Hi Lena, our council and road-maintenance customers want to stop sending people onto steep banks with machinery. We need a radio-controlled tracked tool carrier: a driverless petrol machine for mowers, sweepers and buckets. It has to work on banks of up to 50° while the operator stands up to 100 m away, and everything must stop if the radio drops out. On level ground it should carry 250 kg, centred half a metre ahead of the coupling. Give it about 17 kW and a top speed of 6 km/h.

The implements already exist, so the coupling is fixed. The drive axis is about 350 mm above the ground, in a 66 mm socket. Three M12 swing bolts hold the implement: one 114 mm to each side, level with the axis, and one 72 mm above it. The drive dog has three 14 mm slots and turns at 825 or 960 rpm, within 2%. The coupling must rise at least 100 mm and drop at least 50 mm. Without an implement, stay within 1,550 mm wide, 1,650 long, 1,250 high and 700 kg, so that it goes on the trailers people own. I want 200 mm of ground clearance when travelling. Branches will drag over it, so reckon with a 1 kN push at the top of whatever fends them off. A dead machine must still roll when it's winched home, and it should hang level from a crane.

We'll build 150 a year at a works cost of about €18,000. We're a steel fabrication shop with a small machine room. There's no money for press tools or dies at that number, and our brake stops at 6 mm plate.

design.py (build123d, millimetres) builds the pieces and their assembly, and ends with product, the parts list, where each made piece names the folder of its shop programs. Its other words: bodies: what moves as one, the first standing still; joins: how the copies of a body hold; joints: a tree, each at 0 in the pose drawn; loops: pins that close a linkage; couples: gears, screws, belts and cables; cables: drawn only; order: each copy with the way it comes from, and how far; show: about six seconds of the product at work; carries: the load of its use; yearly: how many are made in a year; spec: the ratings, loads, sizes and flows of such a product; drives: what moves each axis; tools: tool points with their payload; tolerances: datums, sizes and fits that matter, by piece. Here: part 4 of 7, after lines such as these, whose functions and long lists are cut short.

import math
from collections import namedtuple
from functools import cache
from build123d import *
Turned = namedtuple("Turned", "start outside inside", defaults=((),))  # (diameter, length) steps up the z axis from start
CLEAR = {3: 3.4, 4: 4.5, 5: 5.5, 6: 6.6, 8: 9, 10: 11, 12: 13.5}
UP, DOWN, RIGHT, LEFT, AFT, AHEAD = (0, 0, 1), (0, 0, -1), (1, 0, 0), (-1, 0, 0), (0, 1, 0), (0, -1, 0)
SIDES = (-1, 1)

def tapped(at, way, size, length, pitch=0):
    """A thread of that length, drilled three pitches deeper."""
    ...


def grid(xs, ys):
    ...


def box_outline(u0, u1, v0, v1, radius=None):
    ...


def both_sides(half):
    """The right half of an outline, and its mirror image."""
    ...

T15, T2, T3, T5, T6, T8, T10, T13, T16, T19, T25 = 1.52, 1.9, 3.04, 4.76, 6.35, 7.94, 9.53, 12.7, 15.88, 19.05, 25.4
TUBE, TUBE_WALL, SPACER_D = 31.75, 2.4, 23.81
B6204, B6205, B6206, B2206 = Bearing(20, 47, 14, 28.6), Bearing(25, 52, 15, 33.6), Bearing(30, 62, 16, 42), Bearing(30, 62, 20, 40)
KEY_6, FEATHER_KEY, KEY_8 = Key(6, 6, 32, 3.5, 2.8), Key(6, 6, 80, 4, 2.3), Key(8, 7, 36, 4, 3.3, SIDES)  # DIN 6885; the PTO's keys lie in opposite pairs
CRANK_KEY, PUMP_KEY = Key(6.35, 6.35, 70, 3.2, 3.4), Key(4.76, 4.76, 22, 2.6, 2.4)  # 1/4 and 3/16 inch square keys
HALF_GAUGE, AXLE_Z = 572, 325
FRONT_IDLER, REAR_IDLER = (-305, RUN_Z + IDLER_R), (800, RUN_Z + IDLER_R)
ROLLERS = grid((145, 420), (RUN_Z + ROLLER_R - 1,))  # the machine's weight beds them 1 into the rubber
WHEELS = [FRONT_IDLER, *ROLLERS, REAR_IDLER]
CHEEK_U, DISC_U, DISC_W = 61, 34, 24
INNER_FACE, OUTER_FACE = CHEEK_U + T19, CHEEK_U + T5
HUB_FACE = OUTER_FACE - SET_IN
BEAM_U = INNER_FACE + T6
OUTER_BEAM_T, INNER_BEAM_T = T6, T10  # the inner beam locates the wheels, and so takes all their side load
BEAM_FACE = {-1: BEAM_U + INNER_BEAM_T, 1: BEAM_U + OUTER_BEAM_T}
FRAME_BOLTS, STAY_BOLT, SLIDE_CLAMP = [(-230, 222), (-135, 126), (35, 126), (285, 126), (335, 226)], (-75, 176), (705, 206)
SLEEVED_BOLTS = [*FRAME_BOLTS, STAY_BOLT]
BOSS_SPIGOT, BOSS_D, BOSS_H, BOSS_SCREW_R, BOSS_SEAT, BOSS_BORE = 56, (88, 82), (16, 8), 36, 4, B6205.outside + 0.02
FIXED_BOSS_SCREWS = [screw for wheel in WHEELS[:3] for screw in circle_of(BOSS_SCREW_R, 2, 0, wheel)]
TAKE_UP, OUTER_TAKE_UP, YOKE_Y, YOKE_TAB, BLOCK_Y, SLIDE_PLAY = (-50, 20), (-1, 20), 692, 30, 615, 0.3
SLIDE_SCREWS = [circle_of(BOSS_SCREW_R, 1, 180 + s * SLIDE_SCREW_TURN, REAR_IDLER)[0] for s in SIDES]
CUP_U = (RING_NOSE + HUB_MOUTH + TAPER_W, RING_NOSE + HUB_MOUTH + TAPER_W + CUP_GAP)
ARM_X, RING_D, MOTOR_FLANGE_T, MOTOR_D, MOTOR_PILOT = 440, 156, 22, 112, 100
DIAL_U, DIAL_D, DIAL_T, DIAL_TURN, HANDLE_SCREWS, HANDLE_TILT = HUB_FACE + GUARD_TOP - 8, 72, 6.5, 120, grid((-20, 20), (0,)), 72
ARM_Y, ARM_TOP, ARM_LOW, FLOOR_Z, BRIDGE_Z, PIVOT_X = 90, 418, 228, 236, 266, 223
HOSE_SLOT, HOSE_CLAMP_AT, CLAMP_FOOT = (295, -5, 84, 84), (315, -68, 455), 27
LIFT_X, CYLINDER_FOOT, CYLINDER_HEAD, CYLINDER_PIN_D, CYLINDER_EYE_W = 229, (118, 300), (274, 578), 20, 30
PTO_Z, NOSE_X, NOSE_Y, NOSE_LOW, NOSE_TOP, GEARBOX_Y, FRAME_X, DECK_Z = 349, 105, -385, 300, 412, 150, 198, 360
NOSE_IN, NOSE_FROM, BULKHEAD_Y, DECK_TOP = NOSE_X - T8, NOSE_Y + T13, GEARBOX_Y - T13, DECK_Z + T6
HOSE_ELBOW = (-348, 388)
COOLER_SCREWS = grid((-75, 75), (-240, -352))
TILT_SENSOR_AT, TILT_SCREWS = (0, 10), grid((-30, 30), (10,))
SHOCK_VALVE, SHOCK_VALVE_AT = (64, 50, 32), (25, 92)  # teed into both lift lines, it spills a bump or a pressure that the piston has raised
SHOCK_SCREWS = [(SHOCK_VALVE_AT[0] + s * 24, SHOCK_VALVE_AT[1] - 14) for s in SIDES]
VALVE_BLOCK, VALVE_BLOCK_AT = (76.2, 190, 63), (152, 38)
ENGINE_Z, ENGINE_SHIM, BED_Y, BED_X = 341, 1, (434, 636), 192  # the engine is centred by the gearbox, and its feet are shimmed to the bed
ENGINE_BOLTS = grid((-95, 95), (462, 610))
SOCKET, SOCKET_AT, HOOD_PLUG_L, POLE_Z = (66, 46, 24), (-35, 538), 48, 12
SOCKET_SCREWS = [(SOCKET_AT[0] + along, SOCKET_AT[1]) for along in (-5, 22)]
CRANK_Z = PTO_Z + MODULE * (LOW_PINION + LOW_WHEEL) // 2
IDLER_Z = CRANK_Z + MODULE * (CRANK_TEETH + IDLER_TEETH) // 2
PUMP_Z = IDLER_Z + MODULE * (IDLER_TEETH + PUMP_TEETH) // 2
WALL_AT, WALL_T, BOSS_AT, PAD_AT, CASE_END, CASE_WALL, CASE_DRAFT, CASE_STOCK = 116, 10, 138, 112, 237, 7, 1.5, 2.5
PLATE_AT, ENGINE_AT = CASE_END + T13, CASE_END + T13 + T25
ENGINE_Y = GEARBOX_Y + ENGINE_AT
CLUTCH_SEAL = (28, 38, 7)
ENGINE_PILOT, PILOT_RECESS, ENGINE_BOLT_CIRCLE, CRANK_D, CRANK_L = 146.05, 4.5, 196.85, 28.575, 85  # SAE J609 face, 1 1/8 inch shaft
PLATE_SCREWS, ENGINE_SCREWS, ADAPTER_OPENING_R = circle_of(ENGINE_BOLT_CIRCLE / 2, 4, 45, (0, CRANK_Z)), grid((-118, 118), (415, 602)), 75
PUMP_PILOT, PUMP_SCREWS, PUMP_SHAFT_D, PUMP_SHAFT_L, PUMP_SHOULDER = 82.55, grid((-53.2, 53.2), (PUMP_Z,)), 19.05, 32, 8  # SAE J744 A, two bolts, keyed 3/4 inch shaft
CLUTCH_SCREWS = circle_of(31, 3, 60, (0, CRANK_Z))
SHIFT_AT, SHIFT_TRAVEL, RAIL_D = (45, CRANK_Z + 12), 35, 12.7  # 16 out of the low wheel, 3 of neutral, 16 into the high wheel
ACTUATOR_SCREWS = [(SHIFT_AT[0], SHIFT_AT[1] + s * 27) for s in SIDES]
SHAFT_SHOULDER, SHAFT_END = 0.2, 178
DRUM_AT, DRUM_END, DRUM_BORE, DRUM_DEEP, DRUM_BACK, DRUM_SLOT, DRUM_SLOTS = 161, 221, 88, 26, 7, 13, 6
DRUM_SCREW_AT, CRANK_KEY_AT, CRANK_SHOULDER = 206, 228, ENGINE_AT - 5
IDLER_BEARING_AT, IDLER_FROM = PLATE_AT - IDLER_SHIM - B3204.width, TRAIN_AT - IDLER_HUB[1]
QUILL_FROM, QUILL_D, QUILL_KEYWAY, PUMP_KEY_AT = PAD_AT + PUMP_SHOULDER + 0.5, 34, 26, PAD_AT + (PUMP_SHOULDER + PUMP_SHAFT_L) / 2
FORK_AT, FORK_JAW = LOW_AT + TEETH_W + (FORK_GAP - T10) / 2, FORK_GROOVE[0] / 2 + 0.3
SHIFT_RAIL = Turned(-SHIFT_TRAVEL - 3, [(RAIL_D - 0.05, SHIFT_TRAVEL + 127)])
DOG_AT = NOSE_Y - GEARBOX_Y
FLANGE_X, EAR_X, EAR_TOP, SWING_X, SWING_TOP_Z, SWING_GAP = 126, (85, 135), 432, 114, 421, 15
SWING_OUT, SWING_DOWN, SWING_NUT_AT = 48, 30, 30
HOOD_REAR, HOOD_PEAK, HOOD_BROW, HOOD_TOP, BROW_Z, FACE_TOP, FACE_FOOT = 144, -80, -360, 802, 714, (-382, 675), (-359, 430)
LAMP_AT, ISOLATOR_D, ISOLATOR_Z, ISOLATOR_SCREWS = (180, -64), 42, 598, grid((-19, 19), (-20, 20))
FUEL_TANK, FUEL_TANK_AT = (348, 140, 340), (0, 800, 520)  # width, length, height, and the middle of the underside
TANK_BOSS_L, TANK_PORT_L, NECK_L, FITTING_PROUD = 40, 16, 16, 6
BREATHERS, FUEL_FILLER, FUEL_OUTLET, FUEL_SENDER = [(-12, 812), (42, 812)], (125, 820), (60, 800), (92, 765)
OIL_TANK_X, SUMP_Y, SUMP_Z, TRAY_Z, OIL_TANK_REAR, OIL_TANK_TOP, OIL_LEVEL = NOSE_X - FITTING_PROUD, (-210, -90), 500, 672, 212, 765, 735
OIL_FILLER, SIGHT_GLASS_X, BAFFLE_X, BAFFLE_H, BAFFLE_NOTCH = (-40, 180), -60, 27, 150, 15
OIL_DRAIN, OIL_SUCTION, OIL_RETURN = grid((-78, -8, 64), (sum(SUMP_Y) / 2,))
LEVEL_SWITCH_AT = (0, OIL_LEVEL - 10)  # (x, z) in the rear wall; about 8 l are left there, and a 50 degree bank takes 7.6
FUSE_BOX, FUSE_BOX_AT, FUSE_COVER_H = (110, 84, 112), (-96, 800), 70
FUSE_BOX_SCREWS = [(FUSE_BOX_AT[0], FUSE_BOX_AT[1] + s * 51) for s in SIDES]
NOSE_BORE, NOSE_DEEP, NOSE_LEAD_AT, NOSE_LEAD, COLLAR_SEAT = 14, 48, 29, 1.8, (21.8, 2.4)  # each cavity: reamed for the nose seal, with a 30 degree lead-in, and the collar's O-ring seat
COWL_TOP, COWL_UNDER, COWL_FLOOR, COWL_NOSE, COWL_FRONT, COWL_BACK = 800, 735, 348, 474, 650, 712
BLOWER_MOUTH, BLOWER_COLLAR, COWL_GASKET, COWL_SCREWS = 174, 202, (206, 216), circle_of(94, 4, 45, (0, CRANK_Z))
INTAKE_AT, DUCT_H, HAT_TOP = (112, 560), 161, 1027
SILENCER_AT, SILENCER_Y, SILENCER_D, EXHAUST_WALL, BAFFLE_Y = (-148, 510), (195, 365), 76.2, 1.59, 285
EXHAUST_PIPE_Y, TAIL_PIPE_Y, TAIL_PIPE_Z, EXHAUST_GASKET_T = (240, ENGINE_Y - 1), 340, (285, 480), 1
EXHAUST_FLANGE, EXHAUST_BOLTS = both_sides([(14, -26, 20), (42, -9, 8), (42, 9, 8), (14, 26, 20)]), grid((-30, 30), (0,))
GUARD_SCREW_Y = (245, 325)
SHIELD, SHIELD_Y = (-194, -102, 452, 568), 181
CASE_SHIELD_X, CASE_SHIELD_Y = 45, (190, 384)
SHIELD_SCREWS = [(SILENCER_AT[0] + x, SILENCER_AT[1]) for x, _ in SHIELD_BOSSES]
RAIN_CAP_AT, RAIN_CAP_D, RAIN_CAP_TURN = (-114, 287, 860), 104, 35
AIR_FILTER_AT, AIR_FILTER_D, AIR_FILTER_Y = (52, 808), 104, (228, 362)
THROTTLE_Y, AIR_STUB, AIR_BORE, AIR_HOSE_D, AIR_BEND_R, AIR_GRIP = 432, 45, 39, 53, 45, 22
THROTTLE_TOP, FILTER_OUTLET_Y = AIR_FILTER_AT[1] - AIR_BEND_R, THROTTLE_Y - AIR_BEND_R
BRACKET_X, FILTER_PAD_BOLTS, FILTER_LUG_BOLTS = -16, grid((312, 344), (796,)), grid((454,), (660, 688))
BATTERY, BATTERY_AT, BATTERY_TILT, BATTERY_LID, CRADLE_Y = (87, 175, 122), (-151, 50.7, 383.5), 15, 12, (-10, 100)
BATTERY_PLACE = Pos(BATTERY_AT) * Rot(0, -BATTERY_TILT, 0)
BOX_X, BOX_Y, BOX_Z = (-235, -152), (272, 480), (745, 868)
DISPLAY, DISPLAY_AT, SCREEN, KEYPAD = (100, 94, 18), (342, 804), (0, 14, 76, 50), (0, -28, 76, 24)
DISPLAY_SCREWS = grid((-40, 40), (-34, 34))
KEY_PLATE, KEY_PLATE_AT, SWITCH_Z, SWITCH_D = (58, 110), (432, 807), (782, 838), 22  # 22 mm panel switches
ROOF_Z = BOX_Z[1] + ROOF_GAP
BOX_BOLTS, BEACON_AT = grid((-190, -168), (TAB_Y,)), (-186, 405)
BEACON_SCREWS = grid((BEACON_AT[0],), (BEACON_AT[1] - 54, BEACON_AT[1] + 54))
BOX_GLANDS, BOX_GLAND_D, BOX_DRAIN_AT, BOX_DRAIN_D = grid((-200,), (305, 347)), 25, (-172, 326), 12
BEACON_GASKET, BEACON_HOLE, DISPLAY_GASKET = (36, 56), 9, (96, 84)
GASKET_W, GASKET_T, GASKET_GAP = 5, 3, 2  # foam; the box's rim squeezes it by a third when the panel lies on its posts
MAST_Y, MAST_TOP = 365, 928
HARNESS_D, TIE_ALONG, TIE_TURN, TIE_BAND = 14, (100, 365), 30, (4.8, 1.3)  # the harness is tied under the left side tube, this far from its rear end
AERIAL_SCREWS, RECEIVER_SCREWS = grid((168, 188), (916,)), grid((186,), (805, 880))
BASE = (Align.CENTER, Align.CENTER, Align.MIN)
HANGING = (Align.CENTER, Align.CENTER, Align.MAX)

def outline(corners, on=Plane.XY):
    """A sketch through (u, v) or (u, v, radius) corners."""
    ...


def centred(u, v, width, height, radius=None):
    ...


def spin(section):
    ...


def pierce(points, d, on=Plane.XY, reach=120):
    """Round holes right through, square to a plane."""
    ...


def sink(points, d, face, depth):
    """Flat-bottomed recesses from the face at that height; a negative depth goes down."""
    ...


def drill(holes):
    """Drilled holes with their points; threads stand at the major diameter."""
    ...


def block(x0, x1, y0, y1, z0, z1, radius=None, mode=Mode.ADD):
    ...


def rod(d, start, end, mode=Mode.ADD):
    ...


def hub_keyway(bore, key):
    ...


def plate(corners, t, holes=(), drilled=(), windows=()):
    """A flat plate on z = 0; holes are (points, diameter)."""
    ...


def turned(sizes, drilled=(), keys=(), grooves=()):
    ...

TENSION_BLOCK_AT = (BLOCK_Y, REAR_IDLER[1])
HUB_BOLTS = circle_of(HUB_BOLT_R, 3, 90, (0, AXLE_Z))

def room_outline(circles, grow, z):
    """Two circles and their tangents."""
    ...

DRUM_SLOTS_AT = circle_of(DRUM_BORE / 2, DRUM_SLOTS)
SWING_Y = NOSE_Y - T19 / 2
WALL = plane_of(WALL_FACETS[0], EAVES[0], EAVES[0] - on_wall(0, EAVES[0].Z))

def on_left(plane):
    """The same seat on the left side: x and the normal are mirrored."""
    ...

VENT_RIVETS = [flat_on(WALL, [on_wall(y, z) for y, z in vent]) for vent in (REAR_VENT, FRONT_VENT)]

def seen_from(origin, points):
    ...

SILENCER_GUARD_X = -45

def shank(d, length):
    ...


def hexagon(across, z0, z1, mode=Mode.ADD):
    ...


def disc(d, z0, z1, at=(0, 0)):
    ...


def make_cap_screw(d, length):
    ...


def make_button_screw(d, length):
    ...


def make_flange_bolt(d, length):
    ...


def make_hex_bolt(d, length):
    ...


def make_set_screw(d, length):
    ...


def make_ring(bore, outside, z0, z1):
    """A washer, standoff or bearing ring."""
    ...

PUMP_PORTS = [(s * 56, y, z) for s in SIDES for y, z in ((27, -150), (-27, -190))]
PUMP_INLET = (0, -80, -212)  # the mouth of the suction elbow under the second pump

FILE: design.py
@cache
def make_pump_set():
    """Two axial piston pumps and a gear pump in line. The flange seats on z = 0 and the shaft points to +z."""
    with BuildPart() as pumps:
        disc(PUMP_PILOT - 0.05, 0, 6)
        extrude(outline(both_sides([(24, -48, 30), (68, -12, 10), (68, 12, 10), (24, 48, 30)])), amount=-12)
        for front in (-12, -137):
            block(-42, 42, -48, 48, front - 117, front, 14)
            disc(76, front - 125, front - 117)
            block(-24, 24, 48, 60, front - 85, front - 35, 4)
            rod(26, (-44, 54, front - 60), (44, 54, front - 60))  # the two solenoids
        block(-38, 38, -42, 42, -325, -262, 16)
        for x, y, z in PUMP_PORTS:
            rod(20, (0, y, z + 12), (x, y, z + 12))
            rod(24, (x, y, z + 26), (x, y, z - 10))
        knee = Vector(PUMP_INLET) + Vector(0, 0, 40)
        rod(26, (0, 0, knee.Z), knee - Vector(0, 13, 0))
        rod(23, knee, PUMP_INLET)
        rod(33, knee - Vector(0, 0, 16), PUMP_INLET)
        pierce([(x, 0) for x, _ in PUMP_SCREWS], CLEAR[10], Plane.XY.offset(-6), 6)
        sink([(0, 0)], 28.06, 6, -50)
    return pumps.part


@cache
def make_pump_shaft():
    shaft = Turned(PAD_AT - 44, [(28, 44 + PUMP_SHOULDER), (PUMP_SHAFT_D - 0.03, PUMP_SHAFT_L - PUMP_SHOULDER)])
    return turned(shaft, keys=[(PUMP_KEY, PUMP_KEY_AT, PUMP_SHAFT_D)])


@cache
def make_solenoid_valve():
    with BuildPart() as valve:
        disc(13.9, -40, 0)
        shank(20, 13)
        disc(COLLAR_SEAT[0] - 0.1, -COLLAR_SEAT[1] + 0.2, 0)  # its O-ring
        hexagon(24, 0, 9)
        spin([(0, 9), (16.5, 9), (16.5, 56, 3), (9, 56), (9, 64), (0, 64)])
    return valve.part


FILTER_THREAD, NIPPLE_L = tapped((0, 0, 2), UP, 20, 16, 1.5), 28


@cache
def make_oil_filter():
    with BuildPart() as can:
        spin([(0, 2), (26.5, 2), (26.5, 0), (31, 0), (33, 4), (33, 86, 10), (0, 86)])
        drill([FILTER_THREAD])
    return can.part


@cache
def make_filter_nipple():
    with BuildPart() as nipple:
        add(turned(Turned(-NIPPLE_L / 2, [(20, NIPPLE_L)])))
        hexagon(12, -NIPPLE_L, NIPPLE_L, Mode.SUBTRACT)
    return nipple.part


SHOCK_PORTS = [((s * 16, 12, SHOCK_VALVE[2] + 18), UP) for s in SIDES] + [((0, -SHOCK_VALVE[1] / 2 - 18, 16), AHEAD)]


@cache
def make_shock_valve():
    """Body, with a union for each lift line and one for the drain, and the caps of its two springs."""
    with BuildPart() as valve:
        Box(*SHOCK_VALVE, align=BASE)
        for end, way in SHOCK_PORTS:
            rod(14, Vector(end) - Vector(way) * 18, end)
        rod(20, *[(s * (SHOCK_VALVE[0] / 2 + 10), 10, 16) for s in SIDES])
        pierce(seen_from(SHOCK_VALVE_AT, SHOCK_SCREWS), CLEAR[6])
    return valve.part


@cache
def make_oil_cooler():
    """Core with header tanks, fan and feet; z = 0 is the top of the nose."""
    with BuildPart() as cooler:
        for x in (-92, 58):
            block(x, x + 34, -364, -228, 0, 3, 6)
        block(-95, 95, -338, -298, 3, 245, 4)
        with Locations(*[(0, -338, z) for z in range(36, 216, 12)]):
            Box(170, 8, 6, mode=Mode.SUBTRACT)
        rod(178, (0, -298, 125), (0, -272, 125))
        rod(70, (0, -272, 125), (0, -256, 125))
        for x in (-70, 70):
            rod(20, (x, -298, 230), (x, -280, 230))
        pierce(COOLER_SCREWS, CLEAR[6], reach=5)
    return cooler.part


# Each bulkhead elbow goes in from inside the nose with its hose on; its lock nut and the outer elbow's swivel nut are tightened from outside
ELBOW_END, BULKHEAD_SHANK, BULKHEAD_END, SWIVEL_AT = Vector(42, 0, 42), 26, (46, 0, 19), 6
SWIVEL_THREAD = tapped((0, 0, SWIVEL_AT), UP, 22, BULKHEAD_SHANK - T8 - SWIVEL_AT + 0.5, 1.5)._replace(d=14, depth=23)
SUCTION_END, RETURN_END, GAUZE_L = (40, 0, 34), (32, 0, 34), 66


def elbow_tail(knee, end, d, bore):
    """The bend and crimped ferrule of a hose elbow whose stem rises along z."""
    knee, end = Vector(0, 0, knee), Vector(end)
    rod(d - 10, knee, end)
    rod(d, knee + (end - knee) * 0.4, end)
    rod(bore, knee, end, Mode.SUBTRACT)


@cache
def make_hose_elbow():
    with BuildPart() as elbow:
        hexagon(27, SWIVEL_AT, 20)
        disc(20, 20, 35)
        elbow_tail(26, ELBOW_END, 27, 13)
        drill([SWIVEL_THREAD])
    return elbow.part


@cache
def make_bulkhead_elbow():
    with BuildPart() as elbow:
        shank(22, BULKHEAD_SHANK)
        hexagon(27, 0, 5)
        disc(20, 5, 29)
        elbow_tail(BULKHEAD_END[2], BULKHEAD_END, 27, 13)
        rod(14, (0, 0, -BULKHEAD_SHANK), (0, 0, 26), Mode.SUBTRACT)
    return elbow.part


def tank_inlet(end, ferrule, bore):
    """A sleeve with a closed top that stands in the tank, its thread, and the elbow under it."""
    disc(32, -GAUZE_L, 0)
    shank(36, 12)
    hexagon(46, 0, 10)
    disc(26, 10, end[2] + 13)
    elbow_tail(end[2], end, ferrule, bore)
    rod(19, (0, 0, 3 - GAUZE_L), (0, 0, end[2] + 10), Mode.SUBTRACT)


@cache
def make_suction_strainer():
    """The gauze over its four windows isn't drawn"""
    with BuildPart() as strainer:
        tank_inlet(SUCTION_END, 33, 19)
        with Locations(*[Location((0, 0, 4 - GAUZE_L), (0, 0, turn)) for turn in (0, 90)]):
            Box(40, 10, GAUZE_L - NECK_L - 8, align=BASE, mode=Mode.SUBTRACT)
    return strainer.part


@cache
def make_return_diffuser():
    """Its twenty side holes slow 15 l/min to 0.4 m/s."""
    with BuildPart() as diffuser:
        tank_inlet(RETURN_END, 24, 10)
        for plane in (Plane.XZ, Plane.YZ):
            pierce(grid((0,), range(7 - GAUZE_L, -NECK_L, 9)), 6.5, plane, 20)
    return diffuser.part


@cache
def make_sight_glass():
    with BuildPart() as glass:
        shank(16, 10)
        hexagon(22, 0, 6)
        spin([(0, 6), (9, 6), (9, 16, 7), (0, 16)])
        sink([(0, 0)], 11, -10, 22)
    return glass.part


@cache
def make_level_switch():
    """Its glass tip senses the oil."""
    with BuildPart() as switch:
        disc(11, -24, 0)
        shank(16, 10)
        hexagon(22, 0, 6)
        disc(20, 6, 20)
    return switch.part


UNION_L, BANJO_END = 30, (34, 0, 7)


@cache
def make_hose_union():
    with BuildPart() as union:
        shank(16, 10)
        hexagon(22, 0, 8)
        disc(18, 8, UNION_L)
        pierce([(0, 0)], 9)
    return union.part


@cache
def make_banjo():
    with BuildPart() as banjo:
        shank(12, 8)
        disc(18, 0, 14)
        hexagon(17, 14, 20)
        rod(11, (0, 0, BANJO_END[2]), BANJO_END)
        rod(6, (0, 0, -8), (0, 0, 11), Mode.SUBTRACT)
        rod(4, (0, 0, BANJO_END[2]), BANJO_END, Mode.SUBTRACT)
    return banjo.part


@cache
def make_hose_clamp():
    high = HOSE_CLAMP_AT[2] - ARM_TOP
    with BuildPart() as clamp:
        extrude(outline([(-16, 0), (36, 0), (36, 3), (16, 3), (16, high + 16, 8), (-16, high + 16, 8)], Plane.XZ), amount=8, both=True)
        pierce([(0, high)], 22, Plane.XZ)
        pierce([(CLAMP_FOOT, 0)], CLEAR[6])
    return clamp.part


HARNESS_OFF = (TUBE + HARNESS_D) / 2


@cache
def make_cable_tie():
    width, t = TIE_BAND
    loop = [((0, 0), TUBE / 2), ((0, HARNESS_OFF), HARNESS_D / 2)]
    with BuildPart() as tie:
        extrude(room_outline(loop, t, -width / 2), amount=width, dir=UP)
        with Locations((0, HARNESS_OFF + HARNESS_D / 2 + 3)):
            Box(6, 6, width + 3)
        extrude(room_outline(loop, 0, -width), amount=2 * width, dir=UP, mode=Mode.SUBTRACT)
    return tie.part


@cache
def make_breather():
    with BuildPart() as breather:
        shank(16, 12)
        hexagon(22, 0, 8)
        spin([(0, 8), (6, 8), (6, 88), (19, 90), (19, 108), (22, 108), (22, 112), (0, 112)])
    return breather.part


@cache
def make_fuel_sender():
    with BuildPart() as sender:
        disc(10, 10 - FUEL_TANK[2], 0)
        shank(16, 12)
        hexagon(24, 0, 14)
    return sender.part

# ---- Engine and drive units
ENGINE_THREADS = [*[tapped((x, ENGINE_Y, z), AFT, 10, 24) for x, z in PLATE_SCREWS], *[tapped((x, y, ENGINE_Z), UP, 10, 20) for x, y in ENGINE_BOLTS],
                  *[tapped((BRACKET_X, y, z), RIGHT, 8, 14) for y, z in FILTER_LUG_BOLTS],
                  *[tapped((x, COWL_BACK - T15, z), AHEAD, 6, 14) for x, z in COWL_SCREWS],
                  *[tapped((SILENCER_AT[0] + x, ENGINE_Y, SILENCER_AT[1]), AFT, 8, 14) for x, _ in EXHAUST_BOLTS],
                  tapped((*INTAKE_AT, COWL_UNDER), DOWN, 10, 14)]
BANK_Y, BANK_STAGGER, HEAD_AT, HEAD_X, BLOWER_Y, MANIFOLD_Y = 526, 8, 195, 138, (590, COWL_FRONT - GASKET_GAP), 450
BANKS = [Plane((0, BANK_Y + s * BANK_STAGGER, CRANK_Z), AFT, (s, 0, 1)) for s in SIDES]
BLOWER = both_sides([(100, 349, 70), (184, 570, 30), (128, 684, 30), (30, 640, 40)])
STARTER_AT, FUEL_PUMP_AT = (-152, 420), (170, 550, 440)


def round_bar(path, d):
    return Solid.sweep(Plane(path @ 0, z_dir=path % 0) * Face(Wire.make_circle(d / 2)), path)


def pipe_run(points, radius):
    with BuildLine() as path:
        FilletPolyline(*points, radius=radius) if len(points) > 2 else Polyline(*points)
    return path.wire()


@cache
def make_engine():
    """Air-cooled V-twin where it stands in the machine. Of its inside only the ways of air and exhaust are drawn"""
    (sx, sz), head_z, throttle = SILENCER_AT, CRANK_Z + HEAD_X, (AIR_FILTER_AT[0], THROTTLE_Y)
    pipes = [(pipe_run([(*throttle, THROTTLE_TOP), (*throttle, 714), (6, BANK_Y - 2, 651)], 30), AIR_STUB, AIR_BORE),  # throttle body and inlet manifold
             (pipe_run(both_sides([(HEAD_X - 2, BANK_Y, head_z - 2), (90, BANK_Y, 650)]), 40), 54, 44),
             (pipe_run([(sx, ENGINE_Y, sz), (sx, MANIFOLD_Y, sz), (sx, MANIFOLD_Y, head_z), (HEAD_X, MANIFOLD_Y, head_z), (HEAD_X, 500, head_z)], 22), 35, 28),
             (pipe_run([(-110, MANIFOLD_Y + 2, head_z + 1), (-HEAD_X, 488, head_z + 3)], 0), 28, 22)]  # exhaust manifold, from both heads to one flange
    with BuildPart() as engine:
        # Crankcase with its front cover, pilot and foot
        extrude(outline(box_outline(-102, 102, 362, 574, 45), Plane.XZ.offset(-ENGINE_Y)), amount=-24)
        rod(236, (0, ENGINE_Y + 24, CRANK_Z), (0, BLOWER_Y[0], CRANK_Z))
        rod(ENGINE_PILOT - 0.04, (0, ENGINE_Y - 4, CRANK_Z), (0, ENGINE_Y, CRANK_Z))
        block(-115, 115, 440, 630, ENGINE_Z, ENGINE_Z + 32, 12)
        # Finned barrels and heads, rocker covers and plug caps
        for bank in BANKS:
            with Locations(bank):
                Cylinder(44, HEAD_AT, align=BASE)
            extrude([outline(centred(0, 0, 108, 120, 22), bank.offset(height)) for height in range(122, HEAD_AT - 16, 9)], amount=3)
            extrude(outline(centred(0, 0, 100, 108, 14), bank.offset(HEAD_AT - 16)), amount=32)
            extrude(outline(centred(0, 0, 82, 88, 22), bank.offset(HEAD_AT + 16)), amount=20, taper=12)
            with Locations(bank.offset(HEAD_AT + 36)), GridLocations(36, 0, 2, 1):
                Cylinder(6, 5, align=BASE)
        for s, bank in zip(SIDES, BANKS):
            rod(18, (s * 160, bank.origin.Y, 590), (s * 192, bank.origin.Y, 560))
        # Blower housing, with the collar and the four posts that take the cowl
        housing = outline(BLOWER, Plane.XZ.offset(-BLOWER_Y[0]))
        extrude(housing, amount=BLOWER_Y[0] - BLOWER_Y[1])
        rod(BLOWER_COLLAR, (0, BLOWER_Y[1], CRANK_Z), (0, BLOWER_Y[1] + 8, CRANK_Z))
        extrude(Pos(0, 3) * Face(housing.outer_wire().offset_2d(-3)), amount=BLOWER_Y[1] - BLOWER_Y[0] - 6, dir=AFT, mode=Mode.SUBTRACT)
        rod(BLOWER_MOUTH, (0, BLOWER_Y[1] - 4, CRANK_Z), (0, COWL_BACK, CRANK_Z), Mode.SUBTRACT)
        for x, z in COWL_SCREWS:
            rod(13, (x, BLOWER_Y[1], z), (x, COWL_BACK - T15, z))
        for s in SIDES:  # the air leaves toward the fins
            with Locations(Plane((0, BLOWER_Y[0] + 1.5, CRANK_Z), AFT, (s, 0, 1)).offset(126)):
                Box(4, 112, 70, align=BASE, mode=Mode.SUBTRACT)
        with Locations(Plane((0, BLOWER_Y[0] + 3, CRANK_Z), RIGHT, AFT)):  # flywheel and fan
            Cylinder(108, 14, align=BASE)
            Cone(32, 18, 44, align=BASE)
            with PolarLocations(82, 16):
                Box(46, 3, 48, align=BASE)
        # Starter with its solenoid, oil filter, fuel pump and the harness's plug
        rod(70, (STARTER_AT[0], 490, STARTER_AT[1]), (STARTER_AT[0], BLOWER_Y[0], STARTER_AT[1]))
        rod(40, (STARTER_AT[0], 515, STARTER_AT[1] + 48), (STARTER_AT[0], BLOWER_Y[0], STARTER_AT[1] + 48))
        block(STARTER_AT[0], -90, 560, 586, 402, 438)
        rod(76, (90, 490, 420), (190, 490, 420))
        rod(44, (100, *FUEL_PUMP_AT[1:]), FUEL_PUMP_AT)
        block(-192, -176, 604, 634, 556, 580, 3)
        # The air cleaner's lug, the cowl's pillar, the exhaust flange and the pipes
        block(BRACKET_X, 12, 438, 470, 646, 702, 4)
        block(BRACKET_X + 4, 8, 466, 512, 652, 672)
        disc(24, 620, COWL_UNDER, INTAKE_AT)
        extrude(Pos(sx, ENGINE_Y, sz) * outline(EXHAUST_FLANGE, Plane.XZ), amount=10, dir=AFT)
        for x, _ in EXHAUST_BOLTS:
            rod(16, (sx + x, ENGINE_Y, sz), (sx + x, ENGINE_Y + 23, sz))
        for path, d, _ in pipes:
            add(round_bar(path, d))
        disc(58, 731, THROTTLE_TOP - AIR_GRIP - 2, throttle)
        for path, _, bore in pipes:
            add(round_bar(path, bore), mode=Mode.SUBTRACT)
        rod(40.06, (0, ENGINE_Y - 4, CRANK_Z), (0, ENGINE_Y + 70, CRANK_Z), Mode.SUBTRACT)
        drill(ENGINE_THREADS)
    return engine.part


@cache
def make_exhaust_gasket():
    return plate(EXHAUST_FLANGE, EXHAUST_GASKET_T, [([(0, 0)], 29), (EXHAUST_BOLTS, CLEAR[8])])


@cache
def make_engine_shim():
    return plate(centred(0, 0, 35, 35, 3), ENGINE_SHIM, [([(0, 0)], CLEAR[10])])


@cache
def make_crankshaft():
    return turned(Turned(ENGINE_AT - CRANK_L, [(CRANK_D - 0.02, CRANK_SHOULDER - ENGINE_AT + CRANK_L), (40, 74)]), keys=[(CRANK_KEY, CRANK_KEY_AT, CRANK_D)])


FILTER_THREADS = [tapped((BRACKET_X, y, z), RIGHT, 8, 14) for y, z in FILTER_PAD_BOLTS]


@cache
def make_air_filter():
    """Cyclone cleaner with its corrugated hose and rain cap, where it stands in the machine. Its paper element isn't drawn"""
    (x, z), (front, rear), r = AIR_FILTER_AT, AIR_FILTER_Y, AIR_FILTER_D / 2
    cap = Plane(RAIN_CAP_AT, z_dir=(math.cos(math.radians(RAIN_CAP_TURN)), math.sin(math.radians(RAIN_CAP_TURN)), 0))
    knee, length, stub = cap.from_local_coords((0, 0, 80)), rear - front, FILTER_OUTLET_Y - front
    with BuildPart() as housing:  # along z from the ribbed lid to the outlet
        spin([(0, 0), (18, 0), (18, 3), (24, 3), (24, 0), (30, 0), (30, 3), (36, 3), (36, 0), (43, 0, 3), (43, 14), (r - 4, 14, 2), (r - 4, 26), (r + 2, 26, 2), (r + 2, 38), (r, 38),
              (r, length, 5), (AIR_STUB / 2, length), (AIR_STUB / 2, stub), (0, stub)])
    with BuildPart() as chamber:
        spin([(0, 6), (40, 6), (40, 29), (r - 3, 29), (r - 3, length - 3, 2), (AIR_BORE / 2, length - 3), (AIR_BORE / 2, stub), (0, stub)])
    axis = Plane((x, front, z), RIGHT, AFT).location
    hose = pipe_run([cap.from_local_coords((0, 0, 20)), knee, (40, knee.Y, 902), (165, knee.Y, 868), (165, knee.Y, 790), (x + 20, knee.Y, 790)], 38)
    with BuildPart() as cleaner:
        with Locations(cap):  # the air comes in behind the cap, between four webs
            Cylinder(RAIN_CAP_D / 2, 34, align=BASE)
            Cone(14, RAIN_CAP_D / 2 - 4, 6, align=HANGING)
        with Locations(cap.offset(-6)):
            Cylinder(6, 2, align=BASE, mode=Mode.SUBTRACT)
        with Locations(cap.offset(3)):
            Cylinder(RAIN_CAP_D / 2 - 3, 31, align=BASE, mode=Mode.SUBTRACT)
        with Locations(cap.offset(22)), PolarLocations(35, 4, 45):
            Box(31, 3, 10, align=BASE)
        add(round_bar(hose, 42))
        with Locations(*[Plane(hose @ (k / 34), z_dir=hose % (k / 34)) for k in range(2, 27)]):
            Cylinder(25, 5)
        add(axis * housing.part)
        add(axis * chamber.part, mode=Mode.SUBTRACT)
        add(round_bar(hose, 36), mode=Mode.SUBTRACT)
        block(BRACKET_X, x - r + 9, 298, 358, 784, 808, 3)
        drill(FILTER_THREADS)
    return cleaner.part


@cache
def make_air_hose():
    """Its ends are stretched over the cleaner's outlet and the throttle body."""
    x, z = AIR_FILTER_AT
    path = pipe_run([(x, FILTER_OUTLET_Y - AIR_GRIP, z), (x, THROTTLE_Y, z), (x, THROTTLE_Y, THROTTLE_TOP - AIR_GRIP)], AIR_BEND_R)
    with BuildPart() as elbow:
        add(round_bar(path, AIR_HOSE_D))
        add(round_bar(path, AIR_STUB - 0.4), mode=Mode.SUBTRACT)
    return elbow.part


@cache
def make_air_clip():
    """Band and worm, drawn tight."""
    r = AIR_HOSE_D / 2
    with BuildPart() as clip:
        Cylinder(r + 0.6, 9)
        block(r, r + 9, -8, 8, -5.5, 5.5)
        rod(7, (r + 5, 8, 0), (r + 5, 15, 0))
        pierce([(0, 0)], AIR_HOSE_D - 0.4)
    return clip.part


CLUTCH_THREADS = [tapped((x, y - CRANK_Z, BOSS_AT), UP, 6, 12) for x, y in CLUTCH_SCREWS]


@cache
def make_clutch_coil():
    return turned(Turned(BOSS_AT, [(76, 18)], [(29.1, 18)]), CLUTCH_THREADS)


@cache
def make_clutch_pack():
    """Hub, armature and the stack of plates, whose lugs lie in the drum's slots."""
    with BuildPart() as pack:
        disc(CLUTCH_SEAL[0], WALL_AT + B6204.width, BOSS_AT)
        disc(29, BOSS_AT, 157)
        disc(78, 156.5, 160.5)
        disc(60, 160.5, 183)
        for z in range(163, 182, 4):
            disc(DRUM_BORE - 0.6, z, z + 2.6)
            with Locations(*[(x, y, z) for x, y in DRUM_SLOTS_AT]):
                Cylinder(DRUM_SLOT / 2 - 0.1, 2.6, align=BASE)
        pierce([(0, 0)], B6204.bore, reach=200)
        sink([(0, 0)], 28, SHAFT_END, 10)
        hub_keyway(B6204.bore, KEY_6)
    return pack.part


ACTUATOR_DEEP = 102


@cache
def make_shift_actuator():
    with BuildPart() as actuator:
        extrude(outline(centred(0, 0, 36, 70, 12)), amount=-6)
        disc(38, -ACTUATOR_DEEP - 33, -6)
        pierce([(0, y - SHIFT_AT[1]) for _, y in ACTUATOR_SCREWS], CLEAR[6], reach=6)
        sink([(0, 0)], RAIL_D + 0.04, 0, -ACTUATOR_DEEP)
    return actuator.part


@cache
def make_actuator_rod():
    return turned(Turned(-ACTUATOR_DEEP, [(RAIL_D - 0.05, ACTUATOR_DEEP + SHIFT_RAIL.start), (6, 10)]))


# ---- Electric units
@cache
def make_battery():
    width, length, height = BATTERY[0] - 2, BATTERY[1] - 2, BATTERY[2] - BATTERY_LID
    with BuildPart() as case:
        extrude(outline(centred(0, 0, width, length, 5)), amount=height)
        with Locations((0, 0, 18)):  # sunk panels between the ribs
            with GridLocations(width, 27, 2, 6):
                Box(3, 22, height - 30, align=BASE, mode=Mode.SUBTRACT)
            with GridLocations(24, length, 3, 2):
                Box(19, 3, height - 30, align=BASE, mode=Mode.SUBTRACT)
    return case.part


BATTERY_POSTS, POST_H = grid((18,), (-62, 62)), 8
TERMINAL_THREADS = [tapped((x, y, BATTERY[2] + POST_H), DOWN, 6, 10) for x, y in BATTERY_POSTS]


@cache
def make_battery_lid():
    """With a well round each post, a sunk strip over the six cells' plugs, and a skirt at each corner."""
    width, length, top = BATTERY
    with BuildPart() as lid:
        extrude(outline(centred(0, 0, width, length, 6), Plane.XY.offset(top)), amount=-BATTERY_LID)
        chamfer(lid.edges().group_by(Axis.Z)[-1], 2)
        with BuildSketch(Plane.XY.offset(top - BATTERY_LID)):
            RectangleRounded(width, length, 6)
            RectangleRounded(width - 2, length - 2, 5, mode=Mode.SUBTRACT)
            Rectangle(width - 40, length, mode=Mode.SUBTRACT)
            Rectangle(width, length - 40, mode=Mode.SUBTRACT)
        extrude(amount=-7)
        block(-36, -10, -78, 78, top - 3, top, 4, Mode.SUBTRACT)
        for y in range(-65, 66, 26):
            disc(16, top - 3, top - 1, (-23, y))
        for x, y in BATTERY_POSTS:
            block(x - 19, x + 19, y - 19, y + 19, top - 3, top, 4, Mode.SUBTRACT)
            disc(16, top - 3, top + POST_H, (x, y))
        drill(TERMINAL_THREADS)
    return lid.part


FUSE_LEAD, EARTH_LEAD, CHARGE_FUSE_AT = (0, 22, 30), (0, 34, 10), (-69, -13)


@cache
def make_terminal_fuse():
    """The tongue on the post, the upright cover, and the charging lead across the lid."""
    with BuildPart() as fuse:
        block(-8, 8, -8, 14, 0, 2, 3)
        block(-10, 10, 12, 32, -6, FUSE_LEAD[2] - 8, 6)
        disc(14, 0, FUSE_LEAD[2], FUSE_LEAD[:2])
        rod(6, (-4, 22, 1), (*CHARGE_FUSE_AT, 1))
        disc(9, -3, 5, CHARGE_FUSE_AT)
        pierce([(0, 0)], CLEAR[6])
    return fuse.part


@cache
def make_charge_fuse():
    with BuildPart() as holder:
        extrude(outline(centred(*CHARGE_FUSE_AT, 12, 20, 3), Plane.XY.offset(-3)), amount=-34)
        with Locations((CHARGE_FUSE_AT[0] - 6, CHARGE_FUSE_AT[1], -22)), GridLocations(0, 6, 1, 2):
            Box(2, 2, 22, mode=Mode.SUBTRACT)
    return holder.part


@cache
def make_earth_lug():
    with BuildPart() as lug:
        block(-7, 7, -8, 14, 0, 2, 3)
        disc(18, -5, 24, (0, 20))
        fillet(lug.edges().group_by(Axis.Z)[-1], 6)
        rod(12, (0, 20, EARTH_LEAD[2]), EARTH_LEAD)
        pierce([(0, 0)], CLEAR[6])
    return lug.part


LAMP_Z, LAMP_FACE = 62, 30


@cache
def make_lamp():
    """It stands on its stud and shines toward -y."""
    with BuildPart() as lamp:
        shank(6, 12)
        extrude(outline([(-17, 0), (17, 0), (17, 34), (14, 34), (14, 4), (-14, 4), (-14, 34), (-17, 34)], Plane.XZ), amount=11, both=True)
        block(-14, 14, -8, 8, 18, 40)
        rod(10, (-21, 0, 26), (21, 0, 26))
        extrude(outline(centred(0, LAMP_Z, 51, 51, 5), Plane.XZ), amount=LAMP_FACE)
        extrude(outline(centred(0, LAMP_Z, 44, 46, 8), Plane.XZ), amount=-26)
        with Locations(*[(x, 26, LAMP_Z) for x in (-12, -4, 4, 12)]):
            Box(3, 24, 50, mode=Mode.SUBTRACT)  # cooling ribs
        rod(40, (0, -LAMP_FACE, LAMP_Z), (0, 5 - LAMP_FACE, LAMP_Z), Mode.SUBTRACT)
    return lamp.part


@cache
def make_lamp_lens():
    with BuildPart() as lens:
        revolve(outline([(0, 5 - LAMP_FACE), (20, 5 - LAMP_FACE), (20, -LAMP_FACE), (15, 2 - LAMP_FACE), (9, -2 - LAMP_FACE), (0, -3 - LAMP_FACE)],
                        Plane.XY.offset(LAMP_Z)), Axis((0, 0, LAMP_Z), AFT))
    return lens.part


LENS_Z = (7, 30)


@cache
def make_beacon():
    with BuildPart() as beacon:
        extrude(outline(centred(0, 0, 26, 124, 12)), amount=4)
        spin([(0, 0), (48, 0), (50, 3), (50, LENS_Z[0]), (30, LENS_Z[0]), (30, LENS_Z[1]), (49, LENS_Z[1]), (47, 33), (20, 35), (0, 35)])
        pierce([(0, y - BEACON_AT[1]) for _, y in BEACON_SCREWS], CLEAR[5], reach=5)
        sink([(0, y - BEACON_AT[1]) for _, y in BEACON_SCREWS], 11, 4, 60)
        sink([(0, 0)], BEACON_GASKET[1] + 2, 0, GASKET_GAP)
        sink([(0, 0)], 24, 0, 6)
    return beacon.part


@cache
def make_beacon_lens():
    return make_ring(60, 96, *LENS_Z)


ISOLATOR_THREADS = [tapped((x, y, -T15), DOWN, 5, 8) for x, y in ISOLATOR_SCREWS]


@cache
def make_isolator():
    with BuildPart() as switch:
        block(-25, 25, -26, 26, -T15 - 8, -T15, 6)
        spin([(0, -42), (20, -42), (20, -T15), (ISOLATOR_D / 2 - 0.2, -T15), (ISOLATOR_D / 2 - 0.2, 12, 4), (12, 12), (12, 28), (7, 28), (7, 16), (0, 16)])
        drill(ISOLATOR_THREADS)
    return switch.part


@cache
def make_hood_socket():
    """It lies on z = 0, with its mouth toward -x."""
    length, height, thick = SOCKET
    with BuildPart() as socket:
        extrude(outline(centred(0, 0, length, height, 3)), amount=thick)
        block(-length / 2, 20 - length / 2, 3 - height / 2, height / 2 - 3, 3, thick - 3, mode=Mode.SUBTRACT)
        pierce(seen_from(SOCKET_AT, SOCKET_SCREWS), CLEAR[6])
    return socket.part


@cache
def make_hood_plug():
    length, height, thick = SOCKET
    with BuildPart() as plug:
        block(-length / 2 - HOOD_PLUG_L, -length / 2, -height / 2, height / 2, 1, thick, 3)
        block(-length / 2, 19 - length / 2, 3.05 - height / 2, height / 2 - 3.05, 3.05, thick - 3.05)
    return plug.part


DISPLAY_THREADS = [tapped((x, y, 0), UP, 4, 7) for x, y in DISPLAY_SCREWS]


@cache
def make_display():
    with BuildPart() as display:
        extrude(outline(centred(0, 0, *DISPLAY[:2], 8)), amount=DISPLAY[2])
        chamfer(display.edges().group_by(Axis.Z)[-1], 3)
        for field in (SCREEN, KEYPAD):
            extrude(outline(centred(*field, 2), Plane.XY.offset(DISPLAY[2])), amount=-2, mode=Mode.SUBTRACT)
        with BuildSketch():
            RectangleRounded(DISPLAY_GASKET[0] + 1, DISPLAY_GASKET[1] + 1, 6.5)
            RectangleRounded(DISPLAY_GASKET[0] - 2 * GASKET_W - 1, DISPLAY_GASKET[1] - 2 * GASKET_W - 1, 0.5, mode=Mode.SUBTRACT)
        extrude(amount=GASKET_GAP, mode=Mode.SUBTRACT)
        disc(20, -18, 0)
        drill(DISPLAY_THREADS)
    return display.part


@cache
def make_display_glass():
    return Pos(0, 0, DISPLAY[2] - 2) * plate(centred(*SCREEN, 2), 1)


@cache
def make_display_keys():
    """A row of four keys, and a round rocker under it."""
    x, y = KEYPAD[:2]
    with BuildPart() as keys:
        extrude(outline(centred(x, y + 7, KEYPAD[2] - 4, 8, 2), Plane.XY.offset(DISPLAY[2] - 2)), amount=1)
        with Locations((x, y + 7, DISPLAY[2] - 1)), GridLocations(18, 0, 4, 1):
            Box(13, 7, 3, align=BASE)
        disc(16, DISPLAY[2] - 2, DISPLAY[2] + 2, (x, y - 3.5))
    return keys.part


def panel_switch(deep):
    disc(SWITCH_D, -14, 0)
    disc(19, -deep, -14)
    spin([(0, 0), (14.5, 0), (14.5, 8, 2), (0, 8)])


@cache
def make_key_switch():
    with BuildPart() as switch:
        panel_switch(38)
        block(-1, 1, -4, 4, -12, 8, mode=Mode.SUBTRACT)
    return switch.part


KEY_RING_AT, KEY_RING_R, KEY_RING_WIRE = 31, 13, 2


def key_shape():
    """Bow and blade, hanging from the origin."""
    with BuildPart() as key:
        extrude(outline(both_sides([(11, 5, 7), (11, -17, 7), (4, -22), (4, -44, 2)])), amount=1, both=True)
        pierce([(0, 0)], 1)
    return key.part


@cache
def make_key_bunch():
    """The key in the lock, its ring and the spare key."""
    with BuildPart() as bunch:
        with Locations(Plane((0, 0, KEY_RING_AT + 1), AFT, RIGHT)):
            add(key_shape())
        with Locations((0, -KEY_RING_R, KEY_RING_AT)):
            Torus(KEY_RING_R, KEY_RING_WIRE / 2)
        with Locations(Plane((0, -2 * KEY_RING_R, KEY_RING_AT), (0, -0.3, -1), RIGHT)):
            add(key_shape())
    return bunch.part


@cache
def make_key_tag():
    with BuildPart() as tag:
        with Locations(Pos(0, -KEY_RING_R, KEY_RING_AT) * Rot(0, 0, -30) * Pos(0, -KEY_RING_R) * Rot(0, 90, 0)):
            add(Pos(0, 0, -1) * plate(both_sides([(4, 4, 3), (4, -26), (11, -32, 4), (11, -72, 5)]), 2, [([(0, 0)], KEY_RING_WIRE + 0.1)]))
    return tag.part


@cache
def make_push_button():
    with BuildPart() as button:
        panel_switch(34)
        spin([(0, 8), (10, 8), (10, 17, 3), (0, 17)])
    return button.part


@cache
def make_stop_button():
    with BuildPart() as button:
        panel_switch(20)
        spin([(0, 8), (9, 8), (9, 19), (20, 19), (20, 36, 9), (0, 36)])
    return button.part


STOP_THREAD = tapped((0, FUSE_BOX[1] / 2, 76), AHEAD, SWITCH_D, 16, 1.5)


@cache
def make_fuse_box():
    with BuildPart() as box:
        extrude(outline(centred(0, 0, 40, 128, 8)), amount=4)
        extrude(outline(centred(0, 0, *FUSE_BOX[:2], 6)), amount=FUSE_BOX[2])
        half, front, top = FUSE_BOX[0] / 2, Plane.XZ.offset(FUSE_BOX[1] / 2), FUSE_BOX[2]
        extrude(outline(box_outline(5 - half, half - 5, top - FUSE_COVER_H, top - 2, 3), front), amount=T15)
        with Locations(front.offset(T15)), Locations((0, top - FUSE_COVER_H / 2)), GridLocations(2 * half - 20, FUSE_COVER_H - 26, 2, 2):
            Cylinder(3.5, 2, align=BASE)  # the cover's screws
        pierce(seen_from(FUSE_BOX_AT, FUSE_BOX_SCREWS), CLEAR[10], reach=5)
        drill([STOP_THREAD])
    return box.part


RECEIVER_THREADS, AERIAL_THREADS = ([tapped((x, MAST_Y + T3, z), AFT, 5, 11) for x, z in screws] for screws in (RECEIVER_SCREWS, AERIAL_SCREWS))


@cache
def make_receiver():
    with BuildPart() as receiver:
        block(172, 234, MAST_Y + T3, MAST_Y + 38, 790, 902, 4)
        drill(RECEIVER_THREADS)
    return receiver.part


@cache
def make_aerial():
    with BuildPart() as aerial:
        block(160, 205, MAST_Y + T3, MAST_Y + 22, 906, MAST_TOP, 3)
        for d, low, high in ((12, MAST_TOP, 945), (8, 945, 1000), (10, 1000, 1008)):
            disc(d, low, high, (198, MAST_Y + 13))
        drill(AERIAL_THREADS)
    return aerial.part


@cache
def make_inclinometer():
    with BuildPart() as sensor:
        extrude(outline(centred(0, 0, 76, 24, 8)), amount=3)
        extrude(outline(centred(0, 0, 44, 44, 5)), amount=22)
        pierce(seen_from(TILT_SENSOR_AT, TILT_SCREWS), CLEAR[6])
    return sensor.part


@cache
def make_gland(d, across, height, bore):
    with BuildPart() as gland:
        shank(d, 8)
        hexagon(across, 0, height / 4)
        spin([(0, 0), (0.47 * across, 0), (0.47 * across, height, 3), (0, height)])
        pierce([(0, 0)], bore)
    return gland.part


@cache
def make_panel_gasket():
    (y0, y1), (z0, z1) = BOX_Y, BOX_Z
    return plate(box_outline(y0, y1, z0, z1, 3), GASKET_T, windows=[box_outline(y0 + GASKET_W, y1 - GASKET_W, z0 + GASKET_W, z1 - GASKET_W)])


@cache
def make_display_gasket():
    width, height = DISPLAY_GASKET
    return plate(centred(0, 0, width, height, 6), GASKET_T, windows=[centred(0, 0, width - 2 * GASKET_W, height - 2 * GASKET_W, 1)])


@cache
def make_box_drain():
    with BuildPart() as plug:
        shank(BOX_DRAIN_D, 6)
        hexagon(17, 0, 4)
        disc(16, 4, 8)
        pierce([(0, 0)], 3)
    return plug.part


@cache
def make_hood_buffer():
    with BuildPart() as buffer:
        shank(6, 10)
        disc(20, 0, 20)
    return buffer.part


@cache
def make_grommet(hole, bore, lip):
    r = hole / 2
    with BuildPart() as grommet:
        spin([(bore / 2, -lip), (r + 4, -lip), (r + 4, 0), (r, 0), (r, T15), (r + lip / 2, T15), (r, T15 + lip), (bore / 2, T15 + lip)])
    return grommet.part


@cache
def make_tube_plug():
    r = TUBE / 2 - TUBE_WALL + 0.02
    with BuildPart() as plug:
        spin([(r - 2, -14), (r - 0.5, -14), (r, -13), (r, 0), (TUBE / 2, 0), (TUBE / 2, 4, 2), (0, 4), (0, 1), (r - 2, 1)])
    return plug.part


# ---- Screws: kind, thread, length. Those without a lock nut go in with thread locker
CAP, BUTTON, FLANGED, HEX, GRUB = "ISO4762", "ISO7380", "DIN 6921", "ISO4017", "ISO4026"
SCREWS = {
    "Spacer bolt": (FLANGED, 10, 25), "Clamp bolt": (FLANGED, 10, 30), "Boss screw": (CAP, 8, 16), "Slide screw": (CAP, 8, 25),
    "Block bolt": (FLANGED, 10, 35), "Tension screw": (HEX, 16, 130), "End bolt": (FLANGED, 10, 20), "Motor bolt": (CAP, 12, 90),
    "Hub bolt": (FLANGED, 6, 20), "Sprocket bolt": (CAP, 12, 40), "Guard bolt": (BUTTON, 6, 10), "Pivot screw": (CAP, 8, 20),
    "Pin screw": (CAP, 8, 14), "Clamp screw": (CAP, 6, 10), "Cover screw": (CAP, 8, 30), "Case bolt": (CAP, 12, 40),
    "Adapter screw": (CAP, 8, 18), "Engine screw": (CAP, 10, 35), "Clutch screw": (BUTTON, 6, 30), "Drum screw": (GRUB, 8, 10),
    "Fork screw": (GRUB, 5, 6), "Actuator screw": (CAP, 6, 16), "Pump screw": (CAP, 10, 30), "Cardan screw": (GRUB, 8, 10),
    "Engine bolt": (FLANGED, 10, 20), "Silencer screw": (BUTTON, 5, 10), "Grille screw": (BUTTON, 5, 8), "Hood screw": (BUTTON, 6, 8),
    "Isolator screw": (BUTTON, 5, 8), "Hatch bolt": (CAP, 8, 10), "Flange screw": (CAP, 10, 20), "Hook screw": (CAP, 6, 22),
    "Outrigger bolt": (CAP, 12, 25), "Hoop bolt": (CAP, 12, 25),
    "Tank bolt": (FLANGED, 10, 20), "Post bolt": (FLANGED, 10, 50), "Valve screw": (CAP, 6, 70), "Cooler screw": (CAP, 6, 10),
    "Filter bolt": (CAP, 8, 16), "Duct screw": (CAP, 6, 12), "Hat bolt": (FLANGED, 10, 80), "Strap screw": (BUTTON, 6, 8),
    "Fuse box screw": (CAP, 10, 20), "Board screw": (CAP, 3, 6), "Post screw": (BUTTON, 4, 10), "Panel screw": (BUTTON, 4, 10),
    "Stop bolt": (CAP, 10, 25), "Terminal screw": (HEX, 6, 10), "Sensor screw": (CAP, 6, 10), "Handle screw": (BUTTON, 5, 12),
    "Display screw": (BUTTON, 4, 6), "Box screw": (CAP, 5, 8), "Tab bolt": (FLANGED, 6, 12), "Mast screw": (BUTTON, 5, 12),
    "Shock screw": (CAP, 6, 40), "Plate screw": (CAP, 10, 35), "Socket screw": (CAP, 6, 35), "Guard block screw": (BUTTON, 6, 25),
    "Hatch screw": (BUTTON, 6, 10), "Stop screw": (CAP, 6, 16), "Beacon screw": (CAP, 5, 16), "Exhaust bolt": (FLANGED, 8, 20),
    "Cowl screw": (BUTTON, 6, 12), "Intake stud": (GRUB, 10, 30), "Inner boss screw": (CAP, 8, 18),
}


def screw(name):
    kind, d, length = SCREWS[name]
    return {CAP: make_cap_screw, BUTTON: make_button_screw, FLANGED: make_flange_bolt, HEX: make_hex_bolt, GRUB: make_set_screw}[kind](d, length)


# ---- Places of the copies. A screw, bearing or washer comes from the side that its own z points to
def at(point, way=UP, x=None):
    return Plane(point, x or (RIGHT if Vector(way).cross(Vector(UP)).length < 1e-6 else UP), way).location


def upright(x0, t, middle=0, sides=SIDES):
    """A (y, z) plate on each side, x0 to x0 + t from the middle."""
    return [Plane.YZ.offset(middle + (x0 if s > 0 else -x0 - t)).location for s in sides]


def across(y0, t, sides=(1,)):
    """An (x, z) plate from y0 to y0 + t; on the left it is turned over."""
    return [at((0, y0 + t, 0), AHEAD, RIGHT) if s > 0 else at((0, y0, 0), AFT, LEFT) for s in sides]


def level(z0, t):
    """An (x, y) plate on each side; on the left it is turned over."""
    return [at((0, 0, z0 + t), DOWN, LEFT), Pos(0, 0, z0)]


def sideways(x, points, way=1, turn=UP):
    """On both sides of the machine at x, pointing outward, or inward if way is -1."""
    return [at((s * x, y, z), (s * way, 0, 0), turn) for s in SIDES for y, z in points]


def on_track(u, points, faces=SIDES, way=1, turn=UP):
    """On both tracks, u from the belt's middle toward the inner (-1) and outer (1) face."""
    return [at((s * (HALF_GAUGE + f * u), y, z), (s * f * way, 0, 0), turn) for s in SIDES for f in faces for y, z in points]


def on_beams(height, points, faces=SIDES, way=1, turn=UP):
    """On both tracks, so far out from the face of each beam."""
    return [at((s * (HALF_GAUGE + f * (BEAM_FACE[f] + height)), y, z), (s * f * way, 0, 0), turn) for s in SIDES for f in faces for y, z in points]


def track_plates(u, t, faces=SIDES):
    return [place for s in SIDES for face in faces for place in upright(u, t, s * HALF_GAUGE, (s * face,))]


def standing(points, z, way=UP):
    return [at((x, y, z), way) for x, y in points]


def on_plane(plane, points, z=0, over=False):
    return [plane.location * Pos(u, v, z) * Rot(180 * over, 0, 0) for u, v in points]


def key_places(shaft, keys):
    return [shaft * at((s * (d / 2 - key.shaft_depth), 0, z), (s, 0, 0), UP) for key, z, d in keys for s in key.sides]


def twins(plane):
    return [on_left(plane), plane]


HUB, HERE = [(0, AXLE_Z)], [Pos(0, 0, 0)]
OUTER, INNER = (1,), (-1,)
MOTORS = sideways(ARM_X, HUB)
DIALS = [place * Rot(0, 0, s * HANDLE_TILT) for s, place in zip(SIDES, on_track(DIAL_U, HUB, OUTER))]
TAPERS = [at((s * (HALF_GAUGE - u), 0, AXLE_Z), (s * way, 0, 0)) for s in SIDES for u, way in zip(CUP_U, (1, -1))]
GEARBOX = Plane((0, GEARBOX_Y, 0), LEFT, AFT)
INPUT, OUTPUT, IDLER_AXIS, PUMP_AXIS = (at((0, GEARBOX_Y, z), AFT, first_tooth) for z, first_tooth in ((CRANK_Z, UP), (PTO_Z, DOWN), (IDLER_Z, UP), (PUMP_Z, LEFT)))
CRANK_AXIS = GEARBOX.location * Pos(0, CRANK_Z)
SHIFT_AXIS, FORK = GEARBOX.location * Pos(*SHIFT_AT), CRANK_AXIS * Pos(0, 0, FORK_AT) * Rot(0, 0, math.degrees(math.atan2(SHIFT_AT[1] - CRANK_Z, SHIFT_AT[0])))
OVER = Rot(180, 0, 0)
PIN_ENDS = [*sideways(LIFT_X + TUBE / 2 + T8 + 0.3, [CYLINDER_FOOT, CYLINDER_HEAD]), IDLER_AXIS * Pos(0, 0, IDLER_BEARING_AT) * OVER, INPUT * Pos(0, 0, SHAFT_END)]
CYLINDER_WAY = (Vector(0, *CYLINDER_HEAD) - Vector(0, *CYLINDER_FOOT)).normalized()
RODS = [at((s * LIFT_X, *CYLINDER_HEAD), CYLINDER_WAY, LEFT) for s in SIDES]
SWING_BOLTS = [*[at((s * SWING_X, SWING_Y, PTO_Z), (s * math.sin(math.radians(SWING_OUT)), -math.cos(math.radians(SWING_OUT)), 0), UP) for s in SIDES],
               at((0, SWING_Y, SWING_TOP_Z), (0, -math.cos(math.radians(SWING_DOWN)), -math.sin(math.radians(SWING_DOWN))), RIGHT)]
FUEL_TOP, OIL_TOP = FUEL_TANK_AT[2] + FUEL_TANK[2] + FITTING_PROUD, OIL_TANK_TOP + FITTING_PROUD

BLOCK = Plane((*VALVE_BLOCK_AT, DECK_TOP))
WALLS = [Plane(on_left(WALL).offset(-T15).origin, on_left(WALL).x_dir, -on_left(WALL).z_dir), WALL]  # the left wall is the right one turned over
VENTS = [WALLS[0].location, WALLS[1].offset(-2 * T15).location]
WALL_RIVETS = [WALL.from_local_coords(p) for rivets in VENT_RIVETS for p in rivets]
PANEL = Plane((BOX_X[0] - T15, 0, 0), AHEAD, LEFT)
ELBOWS = sideways(NOSE_X, [HOSE_ELBOW], turn=(0, 0.8, -0.6))
LAMPS = [Pos(s * LAMP_AT[0], LAMP_AT[1], HOOD_TOP) for s in SIDES]
PUMP = GEARBOX.location * Pos(0, PUMP_Z, PAD_AT)
BEACON, BOX_TOP = Pos(*BEACON_AT, ROOF_Z + T2), Pos(*BEACON_AT, BOX_Z[1])
PLUS, MINUS = (BATTERY_PLACE * Pos(x, y, BATTERY[2] + POST_H) for x, y in BATTERY_POSTS)
STRAINER, DIFFUSER = (at((*spot, SUMP_Z - FITTING_PROUD), DOWN, way) for spot, way in ((OIL_SUCTION, AFT), (OIL_RETURN, AHEAD)))
SUMP_DRAIN, SIGHT_GLASS = at((*OIL_DRAIN, SUMP_Z + T2 - TANK_PORT_L), DOWN), at((SIGHT_GLASS_X, OIL_TANK_REAR + FITTING_PROUD, OIL_LEVEL), AFT)
FUEL_PORT = at((*FUEL_OUTLET, FUEL_TANK_AT[2] - FITTING_PROUD), DOWN)
LEVEL_SWITCH = at((LEVEL_SWITCH_AT[0], OIL_TANK_REAR + FITTING_PROUD, LEVEL_SWITCH_AT[1]), AFT)
HOOD_SOCKET = at((-NOSE_X - T3, *SOCKET_AT), LEFT, AFT)
SILENCER_SCREWS = [*[at((SILENCER_AT[0] + SILENCER_GUARD_X, y, SILENCER_AT[1]), LEFT) for y in GUARD_SCREW_Y], *[at((x, SHIELD_Y, z), AHEAD) for x, z in SHIELD_SCREWS],
                   *[at((SILENCER_AT[0] + CASE_SHIELD_X, y, SILENCER_AT[1]), RIGHT) for y in GUARD_SCREW_Y]]


def on_silencer(y):
    return at((SILENCER_AT[0], y, SILENCER_AT[1]), AFT, RIGHT)


def in_block(holes):
    return [BLOCK.location * at(hole.at, -Vector(hole.way)) for hole in holes]


def on_panel(points, z=0, over=False):
    return on_plane(PANEL, [(-y, height) for y, height in points], z, over)


TRACKS = {
    "Belt": [Pos(s * HALF_GAUGE, 0, 0) for s in SIDES],
    "Outer beam plate": track_plates(BEAM_U, OUTER_BEAM_T, OUTER),
    "Inner beam plate": track_plates(BEAM_U, INNER_BEAM_T, INNER),
    "Left outer cheek plate": track_plates(CHEEK_U, T5, OUTER)[:1],
    "Right outer cheek plate": track_plates(CHEEK_U, T5, OUTER)[1:],
    "Cheek nut": on_track(HUB_FACE - T5, HUB_BOLTS, OUTER, -1),
    "Inner cheek plate": track_plates(CHEEK_U, T19, INNER),
    "Cross spacer": on_track(0, FRAME_BOLTS, OUTER),
    "Stay nut": on_track(CHEEK_U, [STAY_BOLT]),
    "Clamp nut": on_track(OUTER_FACE, [SLIDE_CLAMP], OUTER),
    "Spacer sleeve": on_track(OUTER_FACE, SLEEVED_BOLTS, OUTER),
    "Inner sleeve": on_track(INNER_FACE, SLEEVED_BOLTS, INNER),
    "Spacer bolt": on_beams(0, SLEEVED_BOLTS),
    "Clamp bolt": on_beams(0, [SLIDE_CLAMP]),
    "Axle boss": on_beams(0, WHEELS[:3], turn=AFT),
    "Boss screw": on_track(BEAM_U, FIXED_BOSS_SCREWS, OUTER, -1),
    "Inner boss screw": on_track(BEAM_U, FIXED_BOSS_SCREWS, INNER, -1),
    "Slide boss": on_track(BEAM_U, [REAR_IDLER], OUTER, turn=AHEAD),
    "Inner slide boss": on_track(BEAM_U, [REAR_IDLER], INNER, turn=AHEAD),
    "Slide bush": on_track(BEAM_U, SLIDE_SCREWS, OUTER),
    "Inner slide bush": on_track(BEAM_U, SLIDE_SCREWS, INNER),
    "Slide screw": on_track(BEAM_U - T6, SLIDE_SCREWS, way=-1),
    "Slide plate": track_plates(BEAM_U - T6, T6),
    "Tension yoke": [at((s * HALF_GAUGE, YOKE_Y + T19, REAR_IDLER[1]), AHEAD, RIGHT) for s in SIDES],
    "Tension block": on_track(0, [TENSION_BLOCK_AT], OUTER, turn=AFT),
    "Block bolt": [*on_track(INNER_FACE, [TENSION_BLOCK_AT], INNER), *on_track(OUTER_FACE, [TENSION_BLOCK_AT], OUTER)],
    "Tension screw": [at((s * HALF_GAUGE, YOKE_Y - SCREWS["Tension screw"][2], REAR_IDLER[1]), AHEAD) for s in SIDES],
    "Tension nut": [at((s * HALF_GAUGE, BLOCK_Y - TUBE / 2, REAR_IDLER[1]), AHEAD) for s in SIDES],
    "Roller bearing outer": on_beams(BOSS_SEAT, WHEELS),
    "Roller bearing inner": on_beams(BOSS_SEAT, WHEELS),
    "Roller circlip": [*on_beams(BOSS_SEAT, WHEELS, INNER, -1), *on_beams(BOSS_SEAT + B6205.width, WHEELS, INNER)],
    "Roller axle": on_track(0, WHEELS, OUTER),
    "Idler disc": on_track(DISC_U, [FRONT_IDLER, REAR_IDLER]),
    "Roller disc": on_track(DISC_U, ROLLERS),
    "End washer": [*on_beams(BOSS_SEAT + B6205.width, WHEELS), OUTPUT * Pos(0, 0, DOG_AT + 7.7) * OVER],
    "End bolt": [*on_beams(BOSS_SEAT + B6205.width + 6, WHEELS), OUTPUT * Pos(0, 0, DOG_AT + 1.7) * OVER],
    "Wheel motor": MOTORS,
